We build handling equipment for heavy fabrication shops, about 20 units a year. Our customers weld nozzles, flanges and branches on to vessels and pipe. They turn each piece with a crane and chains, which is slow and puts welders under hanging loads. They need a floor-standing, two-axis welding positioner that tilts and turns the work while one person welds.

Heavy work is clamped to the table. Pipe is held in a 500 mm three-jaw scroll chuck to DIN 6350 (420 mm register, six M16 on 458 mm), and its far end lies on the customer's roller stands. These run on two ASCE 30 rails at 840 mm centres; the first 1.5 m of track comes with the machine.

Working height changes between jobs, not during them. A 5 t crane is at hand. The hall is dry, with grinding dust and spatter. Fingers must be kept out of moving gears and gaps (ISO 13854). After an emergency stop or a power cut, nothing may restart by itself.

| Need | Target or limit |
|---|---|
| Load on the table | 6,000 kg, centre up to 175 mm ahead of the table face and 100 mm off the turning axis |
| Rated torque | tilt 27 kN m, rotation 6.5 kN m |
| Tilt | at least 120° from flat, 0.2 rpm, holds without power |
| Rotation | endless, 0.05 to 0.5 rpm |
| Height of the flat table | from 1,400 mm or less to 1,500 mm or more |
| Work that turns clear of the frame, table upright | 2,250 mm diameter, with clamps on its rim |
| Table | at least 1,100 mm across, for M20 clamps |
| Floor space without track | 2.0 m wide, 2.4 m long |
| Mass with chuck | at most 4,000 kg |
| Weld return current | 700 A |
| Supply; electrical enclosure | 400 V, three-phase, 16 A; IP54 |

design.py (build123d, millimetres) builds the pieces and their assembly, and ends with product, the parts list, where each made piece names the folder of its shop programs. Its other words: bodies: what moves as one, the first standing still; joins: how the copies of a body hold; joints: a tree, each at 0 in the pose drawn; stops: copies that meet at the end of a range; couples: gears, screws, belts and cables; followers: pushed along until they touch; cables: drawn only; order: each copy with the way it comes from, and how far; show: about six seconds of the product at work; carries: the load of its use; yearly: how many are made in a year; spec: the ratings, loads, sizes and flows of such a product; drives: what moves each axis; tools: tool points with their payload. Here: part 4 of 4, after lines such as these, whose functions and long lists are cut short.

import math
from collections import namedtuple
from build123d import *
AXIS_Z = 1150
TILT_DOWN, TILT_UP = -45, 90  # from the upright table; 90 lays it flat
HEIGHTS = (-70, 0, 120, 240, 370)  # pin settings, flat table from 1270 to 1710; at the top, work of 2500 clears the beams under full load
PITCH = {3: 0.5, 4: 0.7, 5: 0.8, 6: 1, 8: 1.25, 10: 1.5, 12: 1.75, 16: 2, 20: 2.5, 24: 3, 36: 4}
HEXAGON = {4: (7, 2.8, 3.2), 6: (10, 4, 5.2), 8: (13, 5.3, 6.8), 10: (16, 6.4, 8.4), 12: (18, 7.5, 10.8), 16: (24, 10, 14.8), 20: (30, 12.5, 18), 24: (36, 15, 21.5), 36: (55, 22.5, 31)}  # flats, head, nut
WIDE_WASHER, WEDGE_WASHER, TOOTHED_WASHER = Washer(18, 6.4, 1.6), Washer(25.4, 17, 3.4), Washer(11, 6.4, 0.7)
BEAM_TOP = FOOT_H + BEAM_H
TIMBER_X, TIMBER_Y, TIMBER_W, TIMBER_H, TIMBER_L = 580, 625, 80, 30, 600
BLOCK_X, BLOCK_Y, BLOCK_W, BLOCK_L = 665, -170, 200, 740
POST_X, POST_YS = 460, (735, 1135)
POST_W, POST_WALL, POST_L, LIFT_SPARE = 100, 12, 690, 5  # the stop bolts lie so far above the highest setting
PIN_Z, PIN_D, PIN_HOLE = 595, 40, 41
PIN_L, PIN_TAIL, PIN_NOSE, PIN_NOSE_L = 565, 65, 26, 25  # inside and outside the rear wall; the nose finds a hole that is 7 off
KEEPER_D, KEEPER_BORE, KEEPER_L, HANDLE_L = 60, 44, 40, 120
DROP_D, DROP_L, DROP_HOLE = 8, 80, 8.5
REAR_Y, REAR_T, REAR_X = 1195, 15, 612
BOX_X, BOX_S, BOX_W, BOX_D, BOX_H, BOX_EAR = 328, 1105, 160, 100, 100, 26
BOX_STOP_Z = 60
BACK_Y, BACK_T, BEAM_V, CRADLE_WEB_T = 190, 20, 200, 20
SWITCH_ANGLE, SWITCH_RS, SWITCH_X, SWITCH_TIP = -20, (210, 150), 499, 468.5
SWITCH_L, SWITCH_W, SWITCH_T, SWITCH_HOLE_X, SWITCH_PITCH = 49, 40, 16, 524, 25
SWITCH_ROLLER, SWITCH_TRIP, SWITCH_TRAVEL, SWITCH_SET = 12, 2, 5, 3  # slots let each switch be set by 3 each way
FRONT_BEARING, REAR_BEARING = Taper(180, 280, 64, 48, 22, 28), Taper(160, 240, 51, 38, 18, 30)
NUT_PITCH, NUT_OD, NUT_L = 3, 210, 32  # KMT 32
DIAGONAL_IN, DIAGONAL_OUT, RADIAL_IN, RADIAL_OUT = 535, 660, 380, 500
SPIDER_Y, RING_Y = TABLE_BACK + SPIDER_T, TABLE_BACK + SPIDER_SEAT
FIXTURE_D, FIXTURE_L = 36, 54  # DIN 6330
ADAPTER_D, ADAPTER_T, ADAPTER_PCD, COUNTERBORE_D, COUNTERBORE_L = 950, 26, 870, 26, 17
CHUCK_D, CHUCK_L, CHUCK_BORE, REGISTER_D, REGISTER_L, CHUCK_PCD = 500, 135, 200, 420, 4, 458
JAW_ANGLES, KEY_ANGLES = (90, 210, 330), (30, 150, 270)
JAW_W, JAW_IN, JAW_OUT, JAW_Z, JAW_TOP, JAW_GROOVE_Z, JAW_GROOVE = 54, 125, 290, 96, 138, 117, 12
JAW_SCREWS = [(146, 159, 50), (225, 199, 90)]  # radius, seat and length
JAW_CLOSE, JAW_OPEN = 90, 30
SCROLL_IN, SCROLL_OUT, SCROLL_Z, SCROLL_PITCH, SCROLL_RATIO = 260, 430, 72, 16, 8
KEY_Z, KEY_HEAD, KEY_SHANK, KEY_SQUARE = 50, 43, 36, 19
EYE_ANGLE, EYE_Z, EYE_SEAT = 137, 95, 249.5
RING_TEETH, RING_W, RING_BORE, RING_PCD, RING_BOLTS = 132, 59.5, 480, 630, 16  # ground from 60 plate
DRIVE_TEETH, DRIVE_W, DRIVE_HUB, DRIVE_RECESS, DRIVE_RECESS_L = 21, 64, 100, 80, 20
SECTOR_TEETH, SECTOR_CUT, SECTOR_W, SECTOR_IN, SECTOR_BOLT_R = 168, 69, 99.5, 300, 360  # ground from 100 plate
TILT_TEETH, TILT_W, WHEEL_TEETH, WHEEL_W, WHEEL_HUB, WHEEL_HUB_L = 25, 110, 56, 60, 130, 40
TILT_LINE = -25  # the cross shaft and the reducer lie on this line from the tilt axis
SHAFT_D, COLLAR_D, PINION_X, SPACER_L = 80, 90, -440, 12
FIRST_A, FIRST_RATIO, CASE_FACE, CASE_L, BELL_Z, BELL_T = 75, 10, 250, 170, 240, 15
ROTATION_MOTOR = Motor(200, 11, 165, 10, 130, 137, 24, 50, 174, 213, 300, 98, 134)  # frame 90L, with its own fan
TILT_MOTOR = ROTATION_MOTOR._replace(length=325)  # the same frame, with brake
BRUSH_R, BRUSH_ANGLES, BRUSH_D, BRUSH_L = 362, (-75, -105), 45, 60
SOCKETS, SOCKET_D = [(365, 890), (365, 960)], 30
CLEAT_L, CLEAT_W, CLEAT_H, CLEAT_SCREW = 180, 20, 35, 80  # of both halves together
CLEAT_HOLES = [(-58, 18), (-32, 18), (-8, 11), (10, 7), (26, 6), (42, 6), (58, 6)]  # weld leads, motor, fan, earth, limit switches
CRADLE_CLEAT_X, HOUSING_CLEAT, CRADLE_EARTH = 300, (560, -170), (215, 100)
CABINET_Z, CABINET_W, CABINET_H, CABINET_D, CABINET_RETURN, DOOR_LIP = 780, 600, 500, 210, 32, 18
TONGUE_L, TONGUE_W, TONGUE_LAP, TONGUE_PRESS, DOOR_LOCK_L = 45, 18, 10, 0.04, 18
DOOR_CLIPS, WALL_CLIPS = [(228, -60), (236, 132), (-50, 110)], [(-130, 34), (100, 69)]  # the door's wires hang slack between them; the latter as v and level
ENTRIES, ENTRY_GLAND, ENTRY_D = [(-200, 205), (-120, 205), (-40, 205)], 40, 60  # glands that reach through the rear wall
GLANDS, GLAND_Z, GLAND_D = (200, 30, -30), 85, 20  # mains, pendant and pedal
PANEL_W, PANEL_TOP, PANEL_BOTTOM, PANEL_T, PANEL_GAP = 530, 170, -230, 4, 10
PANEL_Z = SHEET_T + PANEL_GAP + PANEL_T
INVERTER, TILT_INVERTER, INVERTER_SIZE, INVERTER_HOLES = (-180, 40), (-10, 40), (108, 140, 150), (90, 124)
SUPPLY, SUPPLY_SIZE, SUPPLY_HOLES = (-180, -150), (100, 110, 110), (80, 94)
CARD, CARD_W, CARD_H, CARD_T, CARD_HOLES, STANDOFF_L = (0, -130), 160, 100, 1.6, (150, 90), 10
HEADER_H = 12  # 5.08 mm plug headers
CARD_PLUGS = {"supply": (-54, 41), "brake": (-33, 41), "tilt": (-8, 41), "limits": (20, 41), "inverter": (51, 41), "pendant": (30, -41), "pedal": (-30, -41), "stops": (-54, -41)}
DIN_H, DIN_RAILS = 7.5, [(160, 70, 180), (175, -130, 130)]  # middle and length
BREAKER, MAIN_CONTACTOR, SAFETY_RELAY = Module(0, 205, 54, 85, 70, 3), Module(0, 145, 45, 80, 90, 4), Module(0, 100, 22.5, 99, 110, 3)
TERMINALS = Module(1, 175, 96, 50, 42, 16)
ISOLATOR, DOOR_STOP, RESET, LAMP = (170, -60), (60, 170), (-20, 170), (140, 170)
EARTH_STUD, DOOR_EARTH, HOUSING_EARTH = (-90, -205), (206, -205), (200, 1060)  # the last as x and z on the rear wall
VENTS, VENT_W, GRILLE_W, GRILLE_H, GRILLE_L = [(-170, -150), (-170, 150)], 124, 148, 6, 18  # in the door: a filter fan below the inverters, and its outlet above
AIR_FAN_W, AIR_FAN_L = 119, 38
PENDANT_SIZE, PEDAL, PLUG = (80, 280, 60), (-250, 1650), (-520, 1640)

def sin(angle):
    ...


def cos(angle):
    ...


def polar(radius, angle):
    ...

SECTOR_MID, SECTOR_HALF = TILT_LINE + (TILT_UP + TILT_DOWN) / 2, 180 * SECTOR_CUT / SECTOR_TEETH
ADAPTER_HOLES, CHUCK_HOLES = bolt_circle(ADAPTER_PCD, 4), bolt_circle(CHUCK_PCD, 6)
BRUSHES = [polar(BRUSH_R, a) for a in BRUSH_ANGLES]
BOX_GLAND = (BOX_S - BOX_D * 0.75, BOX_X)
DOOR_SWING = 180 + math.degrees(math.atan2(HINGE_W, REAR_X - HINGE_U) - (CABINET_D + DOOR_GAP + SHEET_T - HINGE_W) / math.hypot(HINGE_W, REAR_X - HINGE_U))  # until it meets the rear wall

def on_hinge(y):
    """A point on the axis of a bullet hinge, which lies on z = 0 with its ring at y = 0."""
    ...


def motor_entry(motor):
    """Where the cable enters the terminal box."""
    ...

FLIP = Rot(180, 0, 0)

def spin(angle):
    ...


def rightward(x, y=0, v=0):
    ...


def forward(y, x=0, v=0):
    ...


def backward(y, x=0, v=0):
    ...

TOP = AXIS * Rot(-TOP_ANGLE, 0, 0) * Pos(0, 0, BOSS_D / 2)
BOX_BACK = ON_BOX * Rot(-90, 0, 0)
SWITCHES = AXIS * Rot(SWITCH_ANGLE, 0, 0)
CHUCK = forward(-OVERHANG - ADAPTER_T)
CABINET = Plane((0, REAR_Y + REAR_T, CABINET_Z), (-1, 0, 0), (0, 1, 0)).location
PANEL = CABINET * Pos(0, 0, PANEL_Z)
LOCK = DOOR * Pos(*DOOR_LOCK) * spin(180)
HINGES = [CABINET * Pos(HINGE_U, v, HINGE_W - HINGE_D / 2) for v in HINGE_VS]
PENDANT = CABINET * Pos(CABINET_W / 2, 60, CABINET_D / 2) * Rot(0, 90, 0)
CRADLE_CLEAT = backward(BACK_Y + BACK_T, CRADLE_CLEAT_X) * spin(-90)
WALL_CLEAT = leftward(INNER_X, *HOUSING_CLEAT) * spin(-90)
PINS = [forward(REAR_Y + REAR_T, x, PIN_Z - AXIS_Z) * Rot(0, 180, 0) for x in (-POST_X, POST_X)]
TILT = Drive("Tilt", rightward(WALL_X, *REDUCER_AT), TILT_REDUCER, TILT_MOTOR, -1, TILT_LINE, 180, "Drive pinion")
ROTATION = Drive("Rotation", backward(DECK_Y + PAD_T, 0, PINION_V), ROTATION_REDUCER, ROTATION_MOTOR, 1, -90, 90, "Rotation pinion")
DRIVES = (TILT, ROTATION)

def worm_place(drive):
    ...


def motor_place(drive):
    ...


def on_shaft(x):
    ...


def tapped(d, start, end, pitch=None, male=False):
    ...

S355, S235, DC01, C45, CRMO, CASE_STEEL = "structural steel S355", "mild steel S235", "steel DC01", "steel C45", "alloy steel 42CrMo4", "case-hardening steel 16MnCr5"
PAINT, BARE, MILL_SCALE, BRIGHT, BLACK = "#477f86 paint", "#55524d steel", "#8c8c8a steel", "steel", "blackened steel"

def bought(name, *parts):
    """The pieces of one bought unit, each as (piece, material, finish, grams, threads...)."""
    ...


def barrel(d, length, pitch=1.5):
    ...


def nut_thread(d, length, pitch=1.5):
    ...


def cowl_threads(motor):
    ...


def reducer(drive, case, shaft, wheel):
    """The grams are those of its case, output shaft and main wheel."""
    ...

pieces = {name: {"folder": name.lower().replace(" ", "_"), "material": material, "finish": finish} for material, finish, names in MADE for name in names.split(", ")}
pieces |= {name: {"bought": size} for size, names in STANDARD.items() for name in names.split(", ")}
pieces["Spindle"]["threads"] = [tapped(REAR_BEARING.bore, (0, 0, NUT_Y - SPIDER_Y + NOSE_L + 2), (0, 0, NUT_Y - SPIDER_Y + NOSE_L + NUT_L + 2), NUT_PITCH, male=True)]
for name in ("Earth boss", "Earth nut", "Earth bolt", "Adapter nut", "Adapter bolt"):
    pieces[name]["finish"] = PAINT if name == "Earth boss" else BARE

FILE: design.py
for unit in [
    bought("light rail ASCE 30, 79 high", ("Rail", S355, BARE, 22200)),
    bought("tall nut DIN 6330 M36, plain", ("Fixture nut", S355, BARE, 680, nut_thread(FIXTURE_D, FIXTURE_L, PITCH[FIXTURE_D]))),
    bought("clevis pin ISO2341 A 8 x 80, zinc-plated", ("Drop pin", S235, "zinc steel", 35)),
    bought("heavy clamping washer DIN 6340 M20, 21 x 50 x 6", ("Adapter washer", C45, BLACK, 76)),
    bought("wide washer M6, 6.4 x 18 x 1.6", ("Holder washer", S235, "zinc steel", 3)),
    bought("wedge lock washer pair M16", ("Lock washer", C45, "zinc steel", 7)),
    bought("toothed lock washer DIN 6798 A M6", ("Toothed washer", "spring steel", "zinc steel", 0.4)),
    bought("slotted spring pin ISO 8752 12 x 80, heavy duty", ("Spring pin", "spring steel", BLACK, 45)),
    bought("slotted spring pin ISO 8752 12 x 40, heavy duty", ("Pad pin", "spring steel", BLACK, 22)),
    bought("slotted spring pin ISO 8752 12 x 120, heavy duty", ("Pin handle", "spring steel", BLACK, 67)),
    bought("slotted spring pin ISO 8752 20 x 40, heavy duty", ("Drive pin", "spring steel", BLACK, 62)),
    bought("parallel key DIN6885 A 22 x 14 x 200, steel C45", ("Shaft key", C45, BRIGHT, 470)),
    bought("straight cone grease nipple, thread M10 x 1", ("Grease nipple", S235, "zinc steel", 6, barrel(10, 5.5, 1))),
    bought("eye bolt DIN580 M12, 340 kg, steel C15E, zinc-plated", ("Eye bolt", S235, "zinc steel", 163, barrel(12, 20.5, PITCH[12]))),
    bought("bearing lock nut KMT 32, M160 x 3, with locking pins", ("Lock nut", C45, BRIGHT, 3400, nut_thread(REAR_BEARING.bore, NUT_L, NUT_PITCH))),
    bought("taper roller bearing 32036, 180 x 280 x 64", ("Front cup", "bearing steel 100Cr6", "ground steel", 4900), ("Front cone", "bearing steel 100Cr6", "ground steel", 9100)),
    bought("taper roller bearing 32032, 160 x 240 x 51", ("Rear cup", "bearing steel 100Cr6", "ground steel", 2700), ("Rear cone", "bearing steel 100Cr6", "ground steel", 5100)),
    bought("sealed spherical roller bearing BS2-2212-2RS, 60 x 110 x 34", ("Roller bearing outer", "bearing steel 100Cr6", "ground steel", 900), ("Roller bearing inner", "bearing steel 100Cr6", "ground steel", 450)),
    bought("rotary shaft seal 250 x 280 x 15, type A, nbr", ("Front seal", "rubber", "black rubber", 330)),
    bought("rotary shaft seal 150 x 180 x 15, type A, nbr", ("Rear seal", "rubber", "black rubber", 200)),
    reducer(TILT, 54000, 9200, 17500),
    reducer(ROTATION, 41000, 7000, 12500),
    bought("IEC induction motor 90L B5, 1.5 kW, 1420 rpm, 230/400 V, 3.5 A, with thermal contact and spring-applied brake 16 N m, 24 V, 1.25 A",
           ("Tilt motor", "aluminium", "grey paint", 10500, *cowl_threads(TILT_MOTOR)), ("Tilt rotor", C45, BRIGHT, 4300),
           ("Tilt cowl", DC01, "black paint", 800), ("Brake", S235, "zinc steel", 2800), ("Brake disc", "aluminium", "black plastic", 300)),
    bought("IEC induction motor 90L B5, 1.5 kW, 1420 rpm, 230/400 V, 3.5 A, with thermal contact",
           ("Rotation motor", "aluminium", "grey paint", 10500, *cowl_threads(ROTATION_MOTOR)), ("Rotation rotor", C45, BRIGHT, 4000)),
    bought("forced cooling fan for frame 90, 400 V 30 W", ("Rotation cowl", DC01, "black paint", 700), ("Cooling fan", "aluminium", "black paint", 900)),
    bought("three-jaw scroll chuck 500 DIN 6350, two-piece jaws, with its bevel gearbox and scroll rack",
           ("Chuck body", "cast steel", BRIGHT, 126000, *[tapped(16, (x, y, REGISTER_L + 1), (x, y, 32)) for x, y in CHUCK_HOLES],
            tapped(12, (*polar(EYE_SEAT, EYE_ANGLE), EYE_Z), (*polar(EYE_SEAT - 24, EYE_ANGLE), EYE_Z))),
           ("Chuck scroll", CRMO, BRIGHT, 17000), ("Chuck pinion", CRMO, BLACK, 950),
           ("Master jaw", CASE_STEEL, BARE, 2500, *[tapped(20, (r, 0, JAW_TOP), (r, 0, JAW_Z + 7)) for r, _, _ in JAW_SCREWS])),
    bought("hard stepped top jaw with cross tenon, ISO 3442, for a 500 chuck", ("Top jaw", CASE_STEEL, BARE, 3000)),
    bought("copper-graphite earthing brush 45 x 60, 400 A", ("Brush", "copper", "#6b4a3a plastic", 520)),
    bought("roller plunger limit switch, 1 NC + 1 NO, 24 V 3 A, IP67", ("Limit switch", "zinc", "grey paint", 110), ("Switch plunger", "stainless steel 304", BRIGHT, 20)),
    bought("mushroom emergency stop for a 22 mm hole, twist release, 2 NC",
           ("Emergency stop", "PA6", "red plastic", 28, barrel(22, 13)), ("Stop contacts", "PA6", "grey plastic", 32, nut_thread(22, 14))),
    bought("industrial push button 22 mm, momentary, flush", ("Reset button", "PA6", "blue plastic", 16, barrel(22, 13))),
    bought("fixing ring with contact block for a 22 mm push button, 1 NO", ("Reset contacts", "PA6", "grey plastic", 24, nut_thread(22, 14))),
    bought("signal lamp 22 mm, LED, 24 V AC/DC, white, screw terminals", ("Signal lamp", "PA6", "white plastic", 17, barrel(22, 27))),
    bought("panel nut M22 x 1.5, nylon", ("Lamp nut", "PA6", "black plastic", 2, nut_thread(22, 6))),
    bought("weld-on bullet hinge 12 x 60, 30 kg a pair", ("Hinge pin half", S235, PAINT, 31.8), ("Hinge ring", "brass C360", "brass", 0.6), ("Hinge eye half", S235, PAINT, 18.6)),
    bought("quarter-turn cabinet latch M22 with detent, double-bit insert, cranked tongue 45", ("Lock barrel", "zinc", "chrome", 40, barrel(22, DOOR_LOCK_L)), ("Lock tongue", S235, "zinc steel", 45)),
    bought("door gasket of self-adhesive EPDM foam strip 14 x 3", ("Door gasket", "foam", "black rubber", 13)),
    bought("snap-in louvred vent grille 148 x 148 with filter mat, IP54, for a cut-out of 124", ("Filter grille", "ABS V0", "light grey plastic", 130)),
    bought("snap-in filter fan 148 x 148, 24 V 4 W, 55 m3/h, IP54, for a cut-out of 124", ("Filter fan", "ABS V0", "light grey plastic", 380)),
    bought("self-adhesive nylon clip for a wire bundle, 18 x 34", ("Wire clip", "PA6", "white plastic", 4)),
    bought("steel lock nut M22 x 1.5", ("Barrel nut", S235, "zinc steel", 15, nut_thread(22, 6))),
    bought("padlockable handle for a 22 mm isolator", ("Isolator handle", "PA6", "red plastic", 55, barrel(22, 13))),
    bought("isolator switch 25 A, 400 V, 3-pole, for a 22 mm hole", ("Isolator", "PA6", "grey plastic", 130, nut_thread(22, 14))),
    bought("welding panel socket 70-95 mm2, 500 A", ("Weld socket", "brass C360", "black plastic", 190, barrel(SOCKET_D, 34))),
    bought("panel nut M30 x 1.5, nylon", ("Socket nut", "PA6", "black plastic", 5, nut_thread(SOCKET_D, 6))),
    bought("cable gland M20 x 1.5, cable 7 to 13 mm, nylon, IP68", ("Cable gland", "PA6", "light grey plastic", 13, barrel(GLAND_D, 9))),
    bought("gland locknut M20 x 1.5, nylon", ("Gland nut", "PA6", "light grey plastic", 2, nut_thread(GLAND_D, 6))),
    bought("nylon gland M40 x 1.5 with a sealing insert for up to four leads", ("Entry gland", "PA6", "light grey plastic", 60, barrel(ENTRY_GLAND, 10))),
    bought("nylon nut for a gland M40 x 1.5", ("Entry nut", "PA6", "light grey plastic", 8, nut_thread(ENTRY_GLAND, 6))),
    bought("round spacer M8 x 10, bore 8.4, outside 16, steel", ("Panel spacer", S235, "zinc steel", 11)),
    bought("brass board pillar M3, 10 high, with a stud of 6", ("Standoff", "brass C360", "brass", 2, barrel(3, 6, PITCH[3]), tapped(3, (0, 0, STANDOFF_L), (0, 0, STANDOFF_L - 7)))),
    bought("top-hat rail 35 x 7.5, 180 long", ("Switchgear rail", DC01, "zinc steel", 64)),
    bought("top-hat rail 35 x 7.5, 130 long", ("Terminal rail", DC01, "zinc steel", 46)),
    bought("vector frequency inverter 1.5 kW, 3 x 400 V, 4.1 A, with torque limit, overload trip, brake relay and heat sink", ("Inverter", "PC-ABS V0", "dark grey plastic", 1600)),
    bought("control transformer with rectifier and fuses, 400 V to 24 V DC, 5 A", ("Control transformer", DC01, "grey paint", 3400)),
    bought("circuit breaker C16, 3-pole, 400 V", ("Breaker", "PA6 V0", "light grey plastic", 340)),
    bought("contactor 4 kW, 9 A, 400 V, coil 24 V DC, 1 NC", ("Contactor", "PA6 V0", "grey plastic", 320)),
    bought("safety relay 24 V DC, two channels, 3 NO 6 A, monitored reset", ("Safety relay", "PA6 V0", "yellow plastic", 190)),
    bought("row of 16 rail terminals 4 mm2, with earth terminals and three fuse terminals 1 A", ("Terminal row", "PA6 V0", "grey plastic", 170)),
    bought("control pendant 24 V with six buttons, speed knob, emergency stop and magnet back", ("Pendant", "ABS", "yellow plastic", 850)),
    bought("guarded foot switch, 1 NO, 24 V 10 A", ("Foot switch", DC01, "yellow paint", 1300)),
    bought("mains plug IEC 60309, 16 A, 400 V, 3P + N + E", ("Mains plug", "PA6", "red plastic", 160)),
]:
    pieces |= unit


# The product: what moves, and what is joined

def copies(text):
    """'Deck, Cradle web 2, Spring pin 5-6' stands for Deck-1, Cradle web-1, Cradle web-2, Spring pin-5 and Spring pin-6."""
    names = []
    for item in text.split(", "):
        name, _, span = item.rpartition(" ") if item[-1].isdigit() else (item, "", "1")
        first, _, last = span.rpartition("-")
        names += [f"{name}-{k}" for k in range(int(first or 1), int(last) + 1)]
    return names


def joined(kind, *pairs):
    """Each copy of a pair's first list with each of its second."""
    return [[a, b, kind] for first, second in pairs for a in copies(first) for b in copies(second)]


def paired(kind, *pairs):
    """The copies of a pair's two lists, one with one."""
    return [[a, b, kind] for first, second in pairs for a, b in zip(copies(first), copies(second))]


def point(frame, x=0, y=0, z=0):
    return [round(c, 3) for c in (frame * Pos(x, y, z)).position]


def way(frame, x=0, y=0, z=1):
    return [round(c, 6) for c in (frame * Pos(x, y, z)).position - frame.position]


def hinge(name, on, frame, sense=1, **more):
    return {"name": name, "type": "hinge", "on": on, "moves": name, "at": point(frame), "axis": way(frame, z=sense), **more}


def slide(name, on, at, axis, stroke, **more):
    return {"name": name, "type": "slide", "on": on, "moves": name, "at": at, "axis": axis, "range": stroke, **more}


bodies = {
    "base": copies("Foot 2"),
    "housing": copies(
        "Left side plate, Right side plate, Trunnion boss 2, Front plate, Top flange 2, Shelf, Housing floor, Sleeve 4, Rear wall, Pin keeper 2, Drive wall, Lifting lug 4, Earth boss, Rating plate, Stop block, "
        "Switch plate, Limit switch 2, Switch screw 4, Switch washer 4, Switch nut 4, Trunnion pin 2, Thrust shim 2, Lock screw 2, Top cover, Cover bolt 6, Box bracket, Bracket bolt 2, Bracket nut 2, Top box, Box lid, Box screw 4, Emergency stop, "
        "Stop contacts, Roller bearing outer 2, Bearing cartridge 2, Cartridge bolt 12, Tilt nip guard, Drive nip guard, Nip guard lid, Guard tab 4, Nip guard bolt 4, "
        "Tilt reducer, Tilt motor, Tilt cowl, Brake, Tilt motor bolt 4, Cowl screw 2, Reducer bolt 6, Cable cleat 3-4, Cleat screw 3-4, "
        "Cabinet shell, Cabinet top, Gland plate, Door sill 2, Door gasket, Hinge pin half 2, Hinge ring 2, Entry gland 3, Entry nut 3, Cable gland 4, Gland nut 4, Panel spacer 4, Mounting plate, Cabinet bolt 4, Toothed washer, Earth stud, Switchgear rail, Terminal rail, "
        "Panel screw 16, Inverter 2, Control transformer, Breaker, Contactor, Safety relay, Terminal row, Standoff 4, Relay card, Card screw 4, "
        "Stud nut, Earth stud 4-4, Toothed washer 4-4, Wire clip 4-5, Weld socket 2, Socket nut 2, Pendant"),
    "door": copies(
        "Cabinet door, Filter fan, Filter grille, Hinge eye half 2, Lock barrel, Barrel nut, Emergency stop 2-2, Stop contacts 2-2, Reset button, Reset contacts, Signal lamp, Lamp nut, Isolator handle, Isolator, "
        "Earth stud 3-3, Toothed washer 3-3, Stud nut 2-2, Wire clip 3"),
    "door lock": copies("Lock tongue"),
    "cradle": copies(
        "Deck, Cradle web 2, Back plate, Lifting eye, Bearing tube, Left cheek, Right cheek, Cradle boss 2, Trunnion bush 2, Grease nipple 3, Stop lug 2, Limit cam 2, Sector, Sector bolt 8, Spring pin 4, Front cup, "
        "Rear cup, Front seal, Rear seal, Rear cap, Cap bolt 6, Gear guard, Guard wing 2, Pinion hood, Guard tab 5-8, Guard bolt 4, Brush holder 2, Holder washer 8, Holder screw 8, Brush 2, Brush spring 2, Cable cleat 2, Cleat screw 2, "
        "Rotation reducer, Rotation motor, Rotation cowl, Cooling fan, Rotation motor bolt 4, Cowl screw 3-4, Reducer bolt 7-12, Reducer pad, Pad washer 4, Pad bolt 4, Pad pin 2, Toothed washer 2-2, Earth stud 2-2"),
    "table": copies(
        "Spindle, Front cone, Rear cone, Lock nut, Table plate, Rib spider, Table rib 8, Rib cover, Fixture nut 4, Table screw 12, Ring gear, Gear bolt 16, Spring pin 5-6, Adapter, Adapter washer 4, Adapter bolt 4, "
        "Adapter nut 4, Centring ring, Drive pin, Chuck screw 6, Chuck body, Eye bolt"),
    "cross shaft": copies("Cross shaft, Shaft key 2, Tilt pinion, Spur wheel, Shaft spacer, Roller bearing inner 2"),
    "scroll": copies("Chuck scroll"),
    "timber": copies("Timber strip"),
    "packing": copies("Packing block"),
}
joints = [
    # With the table upright and empty, a crane holds the housing by the lifting eye while the pins are out; the four lugs are for carrying the whole machine
    {**slide("height", "base", [POST_X, POST_YS[0], PIN_Z], [0, 0, 1], [HEIGHTS[0], HEIGHTS[-1] + LIFT_SPARE], holds_by=["Height pin-2", "Post-2"], after={f"{pin} {k}": out + 5 for pin, out in (("drop pin", DROP_L), ("pin", PIN_L)) for k in (1, 2)}), "moves": "housing"},
    {**hinge("tilt", "housing", rightward(0), -1, range=[TILT_DOWN, TILT_UP]), "moves": "cradle"},
    {**hinge("rotation", "cradle", forward(0)), "moves": "table"},
    hinge("cross shaft", "housing", on_shaft(PINION_X), -1),
    hinge("scroll", "table", CHUCK),
    hinge("door", "housing", HINGES[0] * Pos(on_hinge(0)) * Rot(-90, 0, 0), range=[0, math.floor(DOOR_SWING)], after={"door lock": 90}, holds_by=["Lock tongue-1", "Cabinet shell-1"]),
    hinge("door lock", "door", LOCK, range=[0, 90], holds_by=["Lock tongue-1", "Lock barrel-1"]),
    slide("timber", "base", [TIMBER_X, TIMBER_Y, BEAM_TOP], [1, 0, 0], [0, 2 * TIMBER_W], loose=True),
    slide("packing", "base", [BLOCK_X, BLOCK_Y, 0], [1, 0, 0], [0, BLOCK_W], loose=True),
]
couples = [
    {"follows": "cross shaft", "drive": "tilt", "ratio": -SECTOR_TEETH / TILT_TEETH, "between": ["Tilt pinion-1", "Sector-1"]},
    {"follows": "tilt output", "drive": "cross shaft", "ratio": -WHEEL_TEETH / DRIVE_TEETH, "between": ["Drive pinion-1", "Spur wheel-1"]},
    {"follows": "rotation output", "drive": "rotation", "ratio": -RING_TEETH / DRIVE_TEETH, "between": ["Rotation pinion-1", "Ring gear-1"]},
    {"follows": "scroll", "drive": "key 1", "ratio": 1 / SCROLL_RATIO, "between": ["Chuck scroll-1", "Chuck pinion-1"], "unit": True},
]
followers = []
for k, (drive, on) in enumerate(zip(DRIVES, ("housing", "cradle")), 1):
    name, low = drive.name, drive.name.lower()
    bodies[f"{low} output"] = copies(f"{name} output shaft, {name} worm wheel, {drive.pinion}, End plate {k}-{k}, Lock washer {k}-{k}, End bolt {k}-{k}")
    bodies[f"{low} worm"] = copies(f"{name} main worm, {name} first wheel")
    bodies[f"{low} rotor"] = copies(f"{name} rotor, {name} input worm" + (", Brake disc" if drive is TILT else ""))
    joints += [hinge(f"{low} output", on, drive.case, -1), hinge(f"{low} worm", on, worm_place(drive)), hinge(f"{low} rotor", on, motor_place(drive))]
    couples += [{"follows": f"{low} worm", "drive": f"{low} output", "ratio": drive.size.ratio, "between": [f"{name} main worm-1", f"{name} worm wheel-1"], "unit": True},
                {"follows": f"{low} rotor", "drive": f"{low} worm", "ratio": FIRST_RATIO, "between": [f"{name} input worm-1", f"{name} first wheel-1"], "unit": True}]
for k, place in enumerate(PINS, 1):
    bodies[f"pin {k}"], bodies[f"drop pin {k}"] = [f"Height pin-{k}", f"Pin handle-{k}"], [f"Drop pin-{k}"]
    joints += [slide(f"pin {k}", "housing", point(place), way(place), [0, PIN_L + 5], comes_out=True, after={f"drop pin {k}": DROP_L + 5}),
               slide(f"drop pin {k}", f"pin {k}", point(place, z=KEEPER_L / 2), [0, 0, 1], [0, DROP_L + 5], comes_out=True)]
for k, (r, end) in enumerate(zip(SWITCH_RS, (TILT_UP, TILT_DOWN)), 1):
    bodies[f"plunger {k}"] = [f"Switch plunger-{k}"]
    joints.append(slide(f"plunger {k}", "housing", point(SWITCHES, SWITCH_X, r), [1, 0, 0], [0, SWITCH_TRAVEL]))
    followers.append({"joint": f"plunger {k}", "between": [f"Switch plunger-{k}", f"Limit cam-{k}"], "toward": -1})
KEY_TURN = 360 * SCROLL_RATIO / SCROLL_PITCH  # degrees of the key to a millimetre of the jaws
for k, (key, jaw) in enumerate(zip(KEY_ANGLES, JAW_ANGLES), 1):
    bodies[f"key {k}"] = [f"Chuck pinion-{k}"]
    bodies[f"jaw {k}"] = [f"{name}-{k}" for name in ("Master jaw", "Top jaw", "Inner jaw screw", "Outer jaw screw")]
    joints += [hinge(f"key {k}", "table", CHUCK * spin(key) * Pos(CHUCK_D / 2, 0, KEY_Z) * Plane.YZ.location,
                     **({"range": [-JAW_OPEN * KEY_TURN, JAW_CLOSE * KEY_TURN], "holds_by": ["Master jaw-1", "Chuck scroll-1"]} if k == 1 else {})),
               slide(f"jaw {k}", "table", point(CHUCK * spin(jaw), JAW_IN, 0, JAW_GROOVE_Z), way(CHUCK * spin(jaw), -1, 0, 0), [-JAW_OPEN, JAW_CLOSE])]
    couples.append({"follows": f"jaw {k}", "drive": "scroll", "ratio": SCROLL_PITCH / 360, "between": [f"Master jaw-{k}", "Chuck scroll-1"], "unit": True})
    if k > 1:
        couples.append({"follows": f"key {k}", "drive": "scroll", "ratio": SCROLL_RATIO, "between": [f"Chuck pinion-{k}", "Chuck scroll-1"], "unit": True})

SIDE_PLATES, CHEEKS = "Left side plate, Right side plate", "Left cheek, Right cheek"
joins = (
    # MAG fillet welds; the thin sheet is TIG welded
    joined("weld", ("Foot 2", "Bottom flange 2"), ("Cross member 2", "Beam web 2"), ("Earth nut", "Foot"), ("Floor plate", "Foot, Rail 2, Rail stop 2, Track tab 3"), ("Foot", "Track tab 3"),
           ("Post gusset 4", "Cross member"), ("Post gusset 5-8", "Cross member 2-2"), ("Post gusset 2, Post gusset 5-6", "Beam web, Beam flange"),
           ("Post gusset 3-4, Post gusset 7-8", "Beam web 2-2, Beam flange 2-2"), ("Sleeve 2", "Shelf"), ("Sleeve 3-4", "Rear wall"), ("Cabinet shell", "Hinge pin half 2"), ("Cabinet door", "Hinge eye half 2"),
           (SIDE_PLATES, "Housing floor, Front plate, Shelf, Rear wall"), ("Housing floor", "Sleeve 4, Rear wall, Shelf, Drive wall"), ("Front plate", "Shelf, Housing floor"), ("Drive wall", "Shelf, Rear wall"),
           ("Left side plate", "Lifting lug 2, Stop block"), ("Right side plate", "Lifting lug 3-4, Earth boss, Switch plate"), ("Top box", "Box lid"), ("Cabinet shell", "Cabinet top, Gland plate, Door sill 2"),
           ("Gland plate", "Door sill"), ("Cabinet top", "Door sill 2-2"), ("Rear wall", "Pin keeper 2"), ("Lifting eye", "Cradle web 2-2, Back plate"),
           ("Bearing tube", "Deck, Back plate"), ("Cradle web 2", "Deck, Back plate"), (CHEEKS, "Deck, Back plate, Cradle web 2"), ("Left cheek", "Stop lug 2"), ("Right cheek", "Limit cam 2"),
           ("Tilt nip guard", "Guard tab 2"), ("Drive nip guard", "Nip guard lid, Guard tab 3-4"), ("Gear guard", "Guard tab 7-8"), ("Pinion hood", "Guard wing 2"),
           ("Table plate", "Rib spider, Fixture nut 4"), ("Table plate, Rib spider, Rib cover", "Table rib 8"))
    + paired("weld", ("Beam web 2", "Bottom flange 2"), ("Beam web 2", "Beam flange 2"), ("Post 2", "Beam flange 2"), ("Post 3-4", "Beam flange 2"), ("Post 2", "Cross member, Cross member"),
             ("Post 3-4", "Cross member 2-2, Cross member 2-2"), (SIDE_PLATES, "Trunnion boss 2"), (SIDE_PLATES, "Top flange 2"), (CHEEKS, "Cradle boss 2"), ("Guard wing 2", "Guard tab 5-6"))
    + paired("press", ("Trunnion bush 2", "Cradle boss 2"), ("Front cone, Rear cone", "Spindle, Spindle"), ("Front cup, Rear cup", "Bearing tube, Bearing tube"), ("Front seal, Rear seal", "Bearing tube, Rear cap"),
             ("Pin handle 2", "Height pin 2"))
    + joined("press", ("Roller bearing inner 2", "Cross shaft"), ("Spring pin 4", "Sector, Left cheek"), ("Spring pin 5-6", "Ring gear, Rib spider"), ("Pad pin 2", "Reducer pad, Deck"),
             ("Centring ring, Drive pin", "Adapter"))
    + joined("snap", ("Switchgear rail", "Breaker, Contactor, Safety relay"), ("Terminal rail", "Terminal row"), ("Filter fan, Filter grille", "Cabinet door"))
    + joined("glue", ("Rating plate", "Right side plate"), ("Wire clip 3", "Cabinet door"), ("Wire clip 4-5, Door gasket", "Cabinet shell"))
    + joined("magnet", ("Pendant", "Cabinet shell"))
)


# The product: order of assembly. Each weldment is painted before anything is fitted to it, and screws without a lock go in with thread locker.

ABOVE, BELOW, LEFT, RIGHT, FRONT, REAR = [0, 0, 1], [0, 0, -1], [-1, 0, 0], [1, 0, 0], [0, -1, 0], [0, 1, 0]
TO_AXIS = [0, -cos(TILT_LINE), -sin(TILT_LINE)]


def times(direction, length):
    return [round(c * length, 3) for c in direction]


def put(text, direction=None, travel=0, *further):
    """Further directions and lengths give a way of several moves, from the piece's place outward."""
    step = {"put": [text] if text.startswith("@") else copies(text)}
    if further:
        return {**step, "path": [times(direction, travel), *[times(d, length) for d, length in zip(further[::2], further[1::2])]]}
    return {**step, "from": direction, "travel": travel} if direction else step


def group(name, *steps):
    return {"group": name, "steps": list(steps)}


def gear_motor(drive, k, parts, *more):
    """Reducer, motor and pinion are put together on the bench."""
    name, flange, out = drive.name, motor_place(drive) * FLIP, way(drive.case, z=-1)
    bolts = [put(f"{name} motor bolt {n}-{n}", way(flange), 26, way(flange, *polar(1, 90 * n - 45), 0), 80) for n in range(1, 5)]
    return group(f"{name} gear motor",
                 put(f"{name} reducer, {name} output shaft, {name} worm wheel, {name} main worm, {name} first wheel, {name} input worm"),
                 *[put(part, way(flange), 100) for part in parts], *bolts,
                 *[put(f"Cowl screw {n}-{n}", way(flange, side, 0, 0), 30) for n, side in ((2 * k - 1, -1), (2 * k, 1))],
                 put(drive.pinion, out, 120), put(f"End plate {k}-{k}", out, 40), put(f"Lock washer {k}-{k}", out, 40), put(f"End bolt {k}-{k}", out, 60), *more)


def adapter_bolt(k):
    """With its washer it goes in from the front, through the keyhole, and is slid out along the slot."""
    inward = way(backward(0), *polar(-1, 90 * k - 90), 0)
    return [group(f"adapter bolt {k}", put(f"Adapter bolt {k}-{k}"), put(f"Adapter washer {k}-{k}", FRONT, 100)), put(f"@adapter bolt {k}", inward, ADAPTER_PCD / 2 - RADIAL_IN, FRONT, 60)]


OFF_TOP, OFF_BOX = way(TOP), way(BOX_BACK)
order = [
    put("Foot 2"), put("Bottom flange 2", ABOVE, 100), put("Beam web 2", ABOVE, 100), put("Cross member 2", ABOVE, 350),
    put("Post gusset 4", REAR, 120, ABOVE, 300), put("Post gusset 5-8", FRONT, 160, ABOVE, 300), put("Beam flange 2", ABOVE, 100), put("Post 4", ABOVE, 100),
    put("Earth nut", ABOVE, 50), put("Floor plate", FRONT, 400), put("Rail stop 2", ABOVE, 100), put("Rail 2", ABOVE, 150), put("Track tab 3", ABOVE, 100), put("Earth bolt", ABOVE, 60),
    group("housing",
          put("Housing floor"), put("Sleeve 4", ABOVE, 100), put("Left side plate", LEFT, 100), put("Right side plate", RIGHT, 100), put("Rear wall", REAR, 100), put("Shelf", ABOVE, 900),
          put("Front plate", FRONT, 700), put("Drive wall", ABOVE, 900), put("Trunnion boss", LEFT, 120), put("Trunnion boss 2-2", RIGHT, 120), put("Stop block", RIGHT, 100), put("Switch plate", LEFT, 100),
          put("Top flange 2", OFF_TOP, 100), put("Lifting lug 2", LEFT, 100), put("Lifting lug 3-4, Earth boss", RIGHT, 100), put("Pin keeper 2", REAR, 50),
          group("cross shaft",
                put("Cross shaft"), put("Shaft key", TO_AXIS, 40), put("Shaft key 2-2", times(TO_AXIS, -1), 40), put("Tilt pinion", RIGHT, 290), put("Spur wheel", RIGHT, 190), put("Shaft spacer", RIGHT, 80),
                put("Roller bearing inner, Roller bearing outer", LEFT, 60), put("Roller bearing inner 2-2, Roller bearing outer 2-2", RIGHT, 60),
                group("tilt nip guard", put("Tilt nip guard"), put("Guard tab 2", LEFT, 30)), put("@tilt nip guard", LEFT, 290)),
          put("@cross shaft", ABOVE, 170, RIGHT, 42, ABOVE, 500), put("Bearing cartridge", LEFT, 90), put("Bearing cartridge 2-2", RIGHT, 90), put("Cartridge bolt 6", LEFT, 50), put("Cartridge bolt 7-12", RIGHT, 50),
          group("drive nip guard", put("Drive nip guard"), put("Nip guard lid", LEFT, 30), put("Guard tab 3-4", RIGHT, 30)),
          put("@drive nip guard", times(TO_AXIS, -1), 60, ABOVE, 600), put("Nip guard bolt", RIGHT, 120, ABOVE, 500), put("Nip guard bolt 2-2", RIGHT, 120, FRONT, 20, ABOVE, 500),
          put("Nip guard bolt 3-4", LEFT, 15, REAR, 120, ABOVE, 600),
          gear_motor(TILT, 1, ["Tilt motor, Tilt rotor, Tilt cowl, Brake, Brake disc"]), put("@Tilt gear motor", RIGHT, 145, ABOVE, 300, LEFT, 30, ABOVE, 600),
          put("Reducer bolt 2, Reducer bolt 6-6", LEFT, 41, REAR, 50, ABOVE, 600), put("Reducer bolt 3-3, Reducer bolt 5-5", LEFT, 41, FRONT, 50, ABOVE, 600), put("Reducer bolt 4-4", LEFT, 41, ABOVE, 600)),
    put("@housing", ABOVE, 800),
    *[step for k in (1, 2) for step in (group(f"pin {k}", put(f"Height pin {k}-{k}"), put(f"Pin handle {k}-{k}", RIGHT, HANDLE_L)), put(f"@pin {k}", REAR, PIN_L + 5))],
    put("Drop pin 2", ABOVE, DROP_L + 5), put("Stop bolt 1-1, Stop bolt 3-3", RIGHT, 40), put("Stop bolt 2-2, Stop bolt 4-4", LEFT, 40),
    put("Limit switch, Switch plunger", LEFT, 150), put("Limit switch 2-2, Switch plunger 2-2", LEFT, 150), put("Switch screw 4", way(SWITCHES), 40),
    put("Switch washer 4", way(SWITCHES, z=-1), 15, LEFT, 150), put("Switch nut 4", way(SWITCHES, z=-1), 15, LEFT, 150),
    put("Cable cleat 3-3", LEFT, 60), put("Cable cleat 4-4", LEFT, 60), put("Cleat screw 3-4", LEFT, 60),
    group("cradle",
          put("Deck"), put("Bearing tube", REAR, 150), put("Cradle web 2", REAR, 100), put("Back plate", REAR, 100), put("Left cheek", LEFT, 100), put("Right cheek", RIGHT, 100),
          put("Cradle boss", LEFT, 80), put("Cradle boss 2-2", RIGHT, 80), put("Stop lug 2", LEFT, 50), put("Limit cam 2", RIGHT, 50), put("Lifting eye", ABOVE, 50),
          put("Trunnion bush", LEFT, 100), put("Trunnion bush 2-2", RIGHT, 100), put("Grease nipple 2", REAR, 20),
          put("Sector", RIGHT, 20, times([0, cos(SECTOR_MID), sin(SECTOR_MID)], 1), 500), put("Spring pin 4", LEFT, 100), put("Sector bolt 8", RIGHT, 140),
          put("Front cup, Front cone", FRONT, 120), put("Front seal", FRONT, 40), put("Spindle", FRONT, 380), put("Rear cup, Rear cone", REAR, 150), put("Lock nut", REAR, 90),
          put("Rear cap", REAR, 60), put("Cap bolt 6, Grease nipple 3-3", REAR, 50), put("Rear seal", REAR, 40),
          put("Brush holder 2", REAR, 80), put("Holder washer 8", REAR, 70), put("Holder screw 8", REAR, 70), put("Brush spring 2", FRONT, 120), put("Brush 2", FRONT, 100),
          put("Cable cleat", REAR, 50), put("Cable cleat 2-2", REAR, 50), put("Cleat screw 2", REAR, 60), put("Toothed washer 2-2", REAR, 20), put("Earth stud 2-2", REAR, 20)),
    put("@cradle", TO_AXIS, 900), put("Thrust shim 2", FRONT, 200), put("Trunnion pin", LEFT, 200), put("Trunnion pin 2-2", RIGHT, 200), put("Lock screw 2", FRONT, 90),
    group("table",
          put("Table plate"), put("Rib spider", REAR, 100), put("Table rib 8", REAR, 100), put("Rib cover", REAR, 50), put("Fixture nut 4", FRONT, 60),
          put("Ring gear", REAR, 100), put("Spring pin 5-6", REAR, 120), put("Gear bolt 16", REAR, 110)),
    put("@table", FRONT, 300), put("Table screw 12", FRONT, 110),
    # The rotation drive and the guard go on, and come off again, with the table in place
    gear_motor(ROTATION, 2, ["Rotation motor, Rotation rotor", "Rotation cowl, Cooling fan"], put("Reducer pad", FRONT, 150), put("Reducer bolt 7-12", FRONT, 45)),
    put("@Rotation gear motor", REAR, 130, ABOVE, 500), put("Pad washer 4", REAR, 40), put("Pad bolt 4", REAR, 60), put("Pad pin 2", REAR, 60),
    group("lower guard", put("Gear guard"), put("Guard tab 7-8", FRONT, 100)), put("@lower guard", BELOW, 630),
    group("upper guard", put("Pinion hood"), put("Guard wing 2", FRONT, 100), put("Guard tab 5-6", FRONT, 100)), put("@upper guard", ABOVE, 630),
    put("Guard bolt 2", FRONT, 20, ABOVE, 400), put("Guard bolt 3-4", FRONT, 20, BELOW, 400),
    *[step for k in range(1, 5) for step in adapter_bolt(k)],
    group("chuck",
          put("Chuck body, Chuck scroll, Chuck pinion 3, Master jaw 3"), put("Top jaw 3", FRONT, 60), put("Inner jaw screw 3, Outer jaw screw 3", FRONT, 110),
          put("Eye bolt", way(CHUCK * spin(EYE_ANGLE), 1, 0, 0), 40),
          group("adapter", put("Adapter"), put("Centring ring", FRONT, 100), put("Drive pin", REAR, 40)), put("@adapter", REAR, 50), put("Chuck screw 6", REAR, 60)),
    put("@chuck", FRONT, 150), put("Adapter nut 4", FRONT, 50),
    put("Weld socket 2", REAR, 60), put("Socket nut 2, Toothed washer 4-4", FRONT, 40), put("Earth stud 4-4", FRONT, 30),
    group("cabinet",
          put("Cabinet shell"), put("Cabinet top", ABOVE, 50), put("Gland plate", BELOW, 50), put("Door sill 2", REAR, 30),
          put("Entry gland 3", FRONT, 30), put("Entry nut 3", REAR, 30), put("Cable gland 3", BELOW, 40), put("Gland nut 3", ABOVE, 20)),
    put("@cabinet", REAR, 100), put("Panel spacer 4", REAR, 250),
    group("panel",
          put("Mounting plate"), put("Earth stud", FRONT, 20), put("Switchgear rail, Terminal rail, Inverter 2, Control transformer, Toothed washer", REAR, 50),
          put("Panel screw 16, Standoff 4, Stud nut", REAR, 30), put("Relay card", REAR, 30), put("Card screw 4", REAR, 20), put("Breaker, Contactor, Safety relay, Terminal row", REAR, 30)),
    put("@panel", REAR, 260), put("Cabinet bolt 4", REAR, 40), put("Wire clip 4-5", RIGHT, 35, REAR, 200),
    group("door",
          put("Cabinet door"), put("Emergency stop 2-2, Reset button, Signal lamp, Isolator handle, Earth stud 3-3, Lock barrel, Filter fan, Filter grille", REAR, 60),
          put("Stop contacts 2-2, Reset contacts, Lamp nut, Isolator, Toothed washer 3-3, Barrel nut", FRONT, 60), put("Stud nut 2-2, Lock tongue, Wire clip 3", FRONT, 30)),
    # The hinges are welded on with the bare door in place; it is lifted off for painting, wiring and the gasket, and hung again
    put("@door", LEFT, TONGUE_LAP + 2, REAR, 100), put("Hinge pin half, Hinge ring, Hinge eye half", LEFT, 30), put("Hinge pin half 2-2, Hinge ring 2-2, Hinge eye half 2-2", LEFT, 30),
    {**put("Door gasket", REAR, 20, RIGHT, CABINET_W), "aside": dict.fromkeys(bodies["door"] + bodies["door lock"], times(REAR, 120))}, put("Pendant", LEFT, 50),
    group("cover", put("Top cover"), put("Box bracket", OFF_TOP, 50), put("Bracket bolt 2", OFF_TOP, 30), put("Bracket nut 2, Cable gland 4-4", times(OFF_TOP, -1), 20), put("Gland nut 4-4", OFF_TOP, 20)),
    put("@cover", OFF_TOP, 100), put("Cover bolt 6", OFF_TOP, 30),
    put("Emergency stop", OFF_BOX, 50), put("Stop contacts", times(OFF_BOX, -1), 40),
    group("top box", put("Top box"), put("Box lid", OFF_TOP, 50)),
    put("@top box", OFF_TOP, 150), put("Box screw 4", times(OFF_BOX, -1), 20),
    put("Rating plate", RIGHT, 30), put("Timber strip", RIGHT, 150), put("Packing block", RIGHT, 300), put("Foot switch, Mains plug", ABOVE, 100),
]


# The product: cables

BEND = 3.5  # a cable's bend radius, in diameters
TOP_LANE, MID_LANE, RISER = 150, -45, -95  # the wiring runs on the mounting plate, between the devices

def cable(d, *route, finish="black rubber"):
    """A cable along a row of (body, corner), rounded at each corner."""
    spots = [Vector(spot) for _, spot in route]
    ways = [(b - a).normalized() for a, b in zip(spots, spots[1:])]
    stations = [(route[0][0], spots[0], ways[0])]
    for (body, _), spot, before, after in zip(route[1:], spots[1:], ways, ways[1:]):
        cut = BEND * d * math.tan(math.radians(before.get_angle(after)) / 2)
        stations += [(body, spot - before * cut, before), (body, spot + after * cut, after)]
    stations.append((route[-1][0], spots[-1], ways[-1]))
    return {"d": d, "finish": finish, "through": [[body, [round(c, 1) for c in spot], [round(c, 3) for c in along]] for body, spot, along in stations]}


def on(body, *spots, frame=Pos()):
    return [(body, point(frame, *spot)) for spot in spots]


def panel(*spots):
    return on("housing", *spots, frame=PANEL)


def terminal(size, side, level, shift=0, lane=None):
    """From the top (1) or bottom (-1) terminals of a rail device into the lane beside them."""
    u, v = size.u + shift, DIN_RAILS[size.rail][1]
    return panel((u, v + side * size.height / 2, level), (u, lane or (TOP_LANE if side > 0 and size.rail == 0 else MID_LANE), level))


def unit_terminal(at, holes, side, level, shift):
    u = at[0] + shift
    return panel((u, at[1] + side * (holes[1] - 20) / 2, level), (u, MID_LANE, level))


def card_plug(name, level, shift=0):
    u, v = CARD[0] + CARD_PLUGS[name][0] + shift, CARD[1] + CARD_PLUGS[name][1]
    return panel((u, v, STANDOFF_L + CARD_T + HEADER_H), (u, v, level))


def from_door(start, clip_v, level, lane, turn, back):
    """From a terminal on the door through its clip, and in a slack loop by the hinges as far as v = turn and back to a lower level."""
    corner = [(start[0], clip_v, level)] if start[1] != clip_v else []
    return on("door", (*start, level), *corner, (lane, clip_v, level), frame=PANEL) + panel((lane, turn, level), (lane, turn, back))


def entry(k, du, dv, level, inside):
    """From the mounting plate through a gland into the housing, as far as y = inside."""
    u, v = ENTRIES[k][0] + du, ENTRIES[k][1] + dv
    return panel((u, v, level)) + on("housing", (-u, inside, CABINET_Z + v))


def wire(d, start, end, *via, finish="black plastic"):
    return cable(d, *start, *panel(*via), *end[::-1], finish=finish)


def wall_run(hole, y):
    """Between the right-hand posts, and along the side plate through the cleat."""
    x, _, z = point(WALL_CLEAT, CLEAT_HOLES[hole][0], 0, CLEAT_H / 2)
    return on("housing", (x, y, z), (x, LOOP_Y + 8 * hole, z))


def loop(hole, reach):
    """The slack loop that hangs behind the right trunnion, and the way through the cradle's cleat."""
    _, y, z = point(CRADLE_CLEAT, CLEAT_HOLES[hole][0], 0, CLEAT_H / 2)
    return on("housing", (LOOP_X + 150, LOOP_Y, LOOP_Z + 22 * hole), (LOOP_X, LOOP_Y, LOOP_Z + 22 * hole)) + on("cradle", (LOOP_X, LOOP_Y - 20, z), (LOOP_X, y, z), (reach, y, z))


def motor_gland(drive, body, out, shift=0):
    x, y, z = motor_entry(drive.motor)
    return on(body, (x - out, y, z + shift), (x, y, z + shift), frame=motor_place(drive))


def from_gland(k, v):
    return on("housing", (GLANDS[k], -CABINET_H / 2 - 110, GLAND_Z), (GLANDS[k], v, GLAND_Z), frame=CABINET)


LOOP_X, LOOP_Y, LOOP_Z = 385, 430, 740
GREY, BLUE, EARTH = "grey plastic", "blue plastic", "green plastic"
GLAND_Y, GLAND_LEVEL = REAR_Y + REAR_T + GLAND_Z, GLAND_Z - PANEL_Z
STUD_TOP, STUD_END = TOOTHED_WASHER.thickness + HEXAGON[6][1], 12 - PANEL_T
ISOLATOR_SIDE = (ISOLATOR[0] + 29, ISOLATOR[1])
BRUSH_END, LEAD_Y = RING_Y + RING_W + BRUSH_L + 8, BACK_Y + BACK_T + CLEAT_H / 2
BRUSH_X, BRUSH_Z = BRUSHES[0][0], AXIS_Z + BRUSHES[0][1]
FAN_AT = point(motor_place(ROTATION), 0, 0, 40 - ROTATION_MOTOR.length)
cables = [
    # Mains, and the 400 V wiring
    cable(12, *on("base", (*PLUG, 32), (PLUG[0], PLUG[1] - 150, 8), (-GLANDS[0], GLAND_Y, 8)), *from_gland(0, -225)[1:], *terminal(TERMINALS, -1, 25, GLANDS[0] - TERMINALS.u, -180)[::-1]),
    wire(7, from_door(ISOLATOR_SIDE, ISOLATOR[1], 174, 270, -215, 30), terminal(TERMINALS, 1, 30, 30, -60), (270, -60, 30)),
    wire(7, from_door(ISOLATOR_SIDE, ISOLATOR[1], 165, 280, -215, 38), terminal(BREAKER, -1, 38, 0, -15), (280, -15, 38)),
    wire(7, terminal(BREAKER, 1, 30), terminal(MAIN_CONTACTOR, 1, 30)),
    wire(7, terminal(MAIN_CONTACTOR, -1, 45), unit_terminal(INVERTER, INVERTER_HOLES, -1, 45, 35)),
    wire(7, terminal(MAIN_CONTACTOR, -1, 30), unit_terminal(TILT_INVERTER, INVERTER_HOLES, -1, 30, 35)),
    wire(5, terminal(BREAKER, 1, 45, 0, 135), unit_terminal(SUPPLY, SUPPLY_HOLES, 1, 80, -25), (RISER + 12, 135, 45), (RISER + 12, MID_LANE, 80)),
    wire(5, terminal(MAIN_CONTACTOR, -1, 18, 15)[:1], terminal(TERMINALS, 1, 18, -15)[:1]),
    wire(4, terminal(TERMINALS, -1, 24, -40, -205), panel((*EARTH_STUD, STUD_END), (*EARTH_STUD, 24)), finish=EARTH),
    wire(4, from_door((DOOR_EARTH[0], DOOR_EARTH[1] + 3), ISOLATOR[1] - 6, 188, 290, -232, 40), terminal(TERMINALS, 1, 16, 42, -80), (290, -80, 40), finish=EARTH),
    cable(4, *panel((*EARTH_STUD, STUD_END), (*EARTH_STUD, 68), (RISER - 20, 140, 68)), *entry(0, -11, -2, 68, 1150),
          *on("housing", (HOUSING_EARTH[0], 1150, HOUSING_EARTH[1]), (HOUSING_EARTH[0], REAR_Y - STUD_TOP, HOUSING_EARTH[1])), finish=EARTH),
    cable(6, *panel((*EARTH_STUD, STUD_END), (*EARTH_STUD, 76), (RISER - 10, 130, 76)), *entry(0, 10, 3, 76, 868), *wall_run(4, 868), *loop(4, 255),
          *on("cradle", (CRADLE_EARTH[0], 260, AXIS_Z + CRADLE_EARTH[1]), (CRADLE_EARTH[0], BACK_Y + BACK_T + STUD_TOP, AXIS_Z + CRADLE_EARTH[1])), finish=EARTH),
    # 24 V and the stop circuit
    wire(4, unit_terminal(SUPPLY, SUPPLY_HOLES, 1, 20, 25), terminal(SAFETY_RELAY, -1, 20, -7), finish=BLUE),
    wire(4, terminal(SAFETY_RELAY, -1, 52, 0, -55), card_plug("supply", 52), (CARD[0] + CARD_PLUGS["supply"][0], -55, 52), finish=BLUE),
    wire(4, terminal(SAFETY_RELAY, 1, 55, 7, 165), terminal(MAIN_CONTACTOR, 1, 55, 17, 165), finish=BLUE),
    *[wire(4, from_door((u, v - half), DOOR_CLIPS[1][1] + 6, 180 - 6 * k, 282 - 6 * k, 10, 63 + 6 * k), terminal(SAFETY_RELAY, 1, 63 + 6 * k, 7 * k - 7, 170), (282 - 6 * k, 170, 63 + 6 * k), finish=BLUE)
      for k, ((u, v), half) in enumerate(((LAMP, 11), (DOOR_STOP, 20), (RESET, 20)))],
    cable(4, *on("door", *[(u, v, 164) for u, v in ((VENTS[0][0] + AIR_FAN_W / 2, VENTS[0][1]), (RISER + 10, VENTS[0][1]), (RISER + 10, DOOR_CLIPS[2][1]), (LAMP[0], DOOR_CLIPS[2][1]), (LAMP[0], LAMP[1] - 11))],
                 frame=PANEL), finish=BLUE),
    wire(6, unit_terminal(TILT_INVERTER, INVERTER_HOLES, -1, 85, 2), card_plug("tilt", 85), finish=GREY),
    wire(6, unit_terminal(INVERTER, INVERTER_HOLES, -1, 100, 30), card_plug("inverter", 100), finish=GREY),
    wire(4, terminal(SAFETY_RELAY, -1, 72, 7, -30), card_plug("stops", 72), finish=BLUE),
    cable(7, *terminal(SAFETY_RELAY, 1, 40, 0, 150), *entry(2, -8, -6, 40, 1120), *on("housing", (BOX_X, 1030, 1010)), *on("housing", (0, -BOX_STOP_Z, BOX_GLAND[0] - BOX_S), (0, -BOX_STOP_Z, -47), frame=BOX_BACK), finish=GREY),
    # Tilt motor, brake and limit switches
    cable(11, *unit_terminal(TILT_INVERTER, INVERTER_HOLES, -1, 62, 5)[:1], *panel((TILT_INVERTER[0] + 5, -65, 62), (RISER, -65, 62)), *entry(1, 6, 0, 60, 1090), *motor_gland(TILT, "housing", 100)),
    cable(7, *card_plug("brake", 88), *panel((RISER - 12, -20, 88)), *entry(1, -7, 0, 88, 1120), *motor_gland(TILT, "housing", 130, -25)),
    *[cable(6, *card_plug("limits", 115 + 8 * k, 10 * k - 5), *panel(*[(RISER + 8 * k, v, 115 + 8 * k) for v in (MID_LANE, 130)]), *entry(2, 8 * k, 6, 115 + 8 * k, 860 - 15 * k), *wall_run(5 + k, 860 - 15 * k),
            *on("housing", (SWITCH_X + 41, r, 70), (SWITCH_X + 41, r, SWITCH_T / 2), frame=SWITCHES), finish=GREY) for k, r in enumerate(SWITCH_RS)],
    # Over the tilt axis: rotation motor, its fan, and the two weld leads
    cable(11, *unit_terminal(INVERTER, INVERTER_HOLES, -1, 60, 0)[:1], *panel((INVERTER[0], -65, 60), (-265, -65, 60), (-265, 130, 60)), *entry(0, 0, -6, 60, 900), *wall_run(2, 900), *loop(2, 235),
          *on("cradle", (215, 337, 1230)), *motor_gland(ROTATION, "cradle", 120)),
    cable(7, *terminal(TERMINALS, 1, 22, -35, -66), *panel((TERMINALS.u - 35, -66, 110), (RISER - 15, -66, 110), (RISER - 15, 150, 110)), *entry(0, -5, 8, 110, 880), *wall_run(3, 880), *loop(3, 255),
          *on("cradle", (FAN_AT[0], FAN_AT[1], 1250), (FAN_AT[0], FAN_AT[1], FAN_AT[2] - ROTATION_MOTOR.body / 2))),
    cable(18, *on("housing", (SOCKETS[0][0], REAR_Y + REAR_T - 34, SOCKETS[0][1]), (SOCKETS[0][0], 935, SOCKETS[0][1])), *wall_run(0, 935), *loop(0, 225),
          *on("cradle", (BRUSH_X, LEAD_Y, BRUSH_Z), (BRUSH_X, BRUSH_END, BRUSH_Z))),
    cable(18, *on("housing", (SOCKETS[1][0], REAR_Y + REAR_T - 34, SOCKETS[1][1]), (SOCKETS[1][0], 935, SOCKETS[1][1])), *wall_run(1, 935), *loop(1, 200),
          *on("cradle", (150, 260, 900), (-BRUSH_X, 260, BRUSH_Z), (-BRUSH_X, BRUSH_END, BRUSH_Z))),
    # Pendant and pedal; their leads and the mains lead are several metres long, and are drawn short
    cable(10, *on("housing", (0, -PENDANT_SIZE[1] / 2, 30), (0, -420, 30), frame=PENDANT), *from_gland(1, 0)[:1], *card_plug("pendant", GLAND_LEVEL)[::-1], finish=GREY),
    cable(7, *on("base", (PEDAL[0], PEDAL[1] - 85, 20), (PEDAL[0], PEDAL[1] - 170, 6), (-GLANDS[2], GLAND_Y, 6)), *card_plug("pedal", GLAND_LEVEL)[::-1], finish=GREY),
]

product = {
    "name": "Welding positioner, 6 t, with three-jaw chuck",
    "yearly": 20,
    "pieces": pieces,
    "bodies": bodies,
    "joins": joins,
    "joints": joints,
    "stops": [{"joint": "door", "at": math.floor(DOOR_SWING), "between": ["Cabinet door-1", "Rear wall-1"]},
              {"joint": "height", "at": HEIGHTS[0], "between": ["Housing floor-1", "Beam flange-2"]}, {"joint": "height", "at": HEIGHTS[-1] + LIFT_SPARE, "between": ["Sleeve-2", "Stop bolt-2"]}],
    "couples": couples,
    "followers": followers,
    # Tilt: the motor's 10.1 N m x 7168 at an efficiency of 0.45 are 32.6 kN m. The limit of 110 % gives 36 kN m, which is 2140 N m and 36 kN at the reducer (2600 N m, 40 kN).
    # Rotation: 10.1 N m x 2829 at 0.45 are 12.8 kN m. The limit of 70 % gives 9 kN m, which is 1480 N m and 25 kN at the reducer (1800 N m, 25 kN).
    # To break the worms away, the inverters allow 140 % for tilt and 100 % for rotation at a start, from rest up to 2 Hz.
    "drives": [{"joint": "tilt", "by": ["Tilt motor-1", "Tilt rotor-1"], "rated": 27000, "peak": 36000, "speed": 1.2, "brake": True},
               {"joint": "rotation", "by": ["Rotation motor-1", "Rotation rotor-1"], "rated": 6500, "peak": 9000, "speed": 3}],
    "tools": [{"on": "Chuck body-1", "at": point(CHUCK, z=CHUCK_L), "payload_kg": 6000}],
    # Supply rails
    #   400 V, three phases, 16 A: plug, mains lead 5 x 2.5, terminal row, isolator, breaker C16, main contactor.
    #     Rotation motor, 3.5 A: inverter of 4.1 A, shielded lead 4 x 1.5 with the thermal contact's pair, through both cleats.
    #     Its fan, 0.1 A: from the main contactor over three fuses of 1 A in the terminal row, lead 4 x 0.75, through both cleats.
    #     Tilt motor, 3.5 A: a second inverter of 4.1 A, at one speed, shielded lead 4 x 1.5 with the thermal contact's pair. It trips after half a second at its torque limit.
    #     Neither motor's direction depends on the socket's phase sequence, and there are no reversing contactors.
    #   24 V DC, 5 A: control transformer behind the breaker. It feeds the safety relay, the lamp and, from the lamp's terminals, the filter fan of 0.2 A.
    #     Stop buttons on door, top box and pendant: two channels in series into the safety relay; the reset button restarts it.
    #   24 V DC, switched by the safety relay, 6 A contacts: the main contactor's coil and the relay card (fuse 3.15 A).
    #     Tilt runs while a button is held: relays K1 and K2, each in series with its limit switch and locked out by the other, give the inverter's inputs.
    #     Brake, 1.25 A: K1 or K2, in series with the inverter's brake relay, which closes only while the motor has torque.
    #     Rotation: a direction button latches K3 or K4, until the pendant's stop button, an emergency stop or a power cut drops it; nothing restarts on reset.
    #     K5, from the pedal or the pendant's selector, passes the latched direction to the inverter. The speed knob passes through the card.
    #   Earth: from the terminal row to a stud each on door and mounting plate, and from there to a stud each on housing and cradle.
    #   Weld return, 700 A: chuck, adapter, table plate, spider and ring gear, bolted on bare faces; two brushes, two leads of 95 mm2, two sockets in the rear wall. There are no encoders.
    "cables": cables,
    "order": order,
    "show": [{"move": {"tilt": TILT_UP}, "seconds": 2}, {"move": {"key 1": JAW_CLOSE * KEY_TURN / 2}, "seconds": 1}, {"move": {"tilt": TILT_UP / 2, "rotation": 90}, "seconds": 1.5},
             {"move": {"tilt": 0, "rotation": 360}, "seconds": 2.5}, {"move": {"tilt": TILT_DOWN / 3}, "seconds": 1}],
    "carries": [{"on": ["Chuck body-1"], "newtons": 58900}],
    "spec": {"grams": 3520000, "volts": 400, "watts": 3000, "loads": [{"joint": "tilt", "newton_metres": 27000}, {"joint": "rotation", "newton_metres": 6500}]},
}
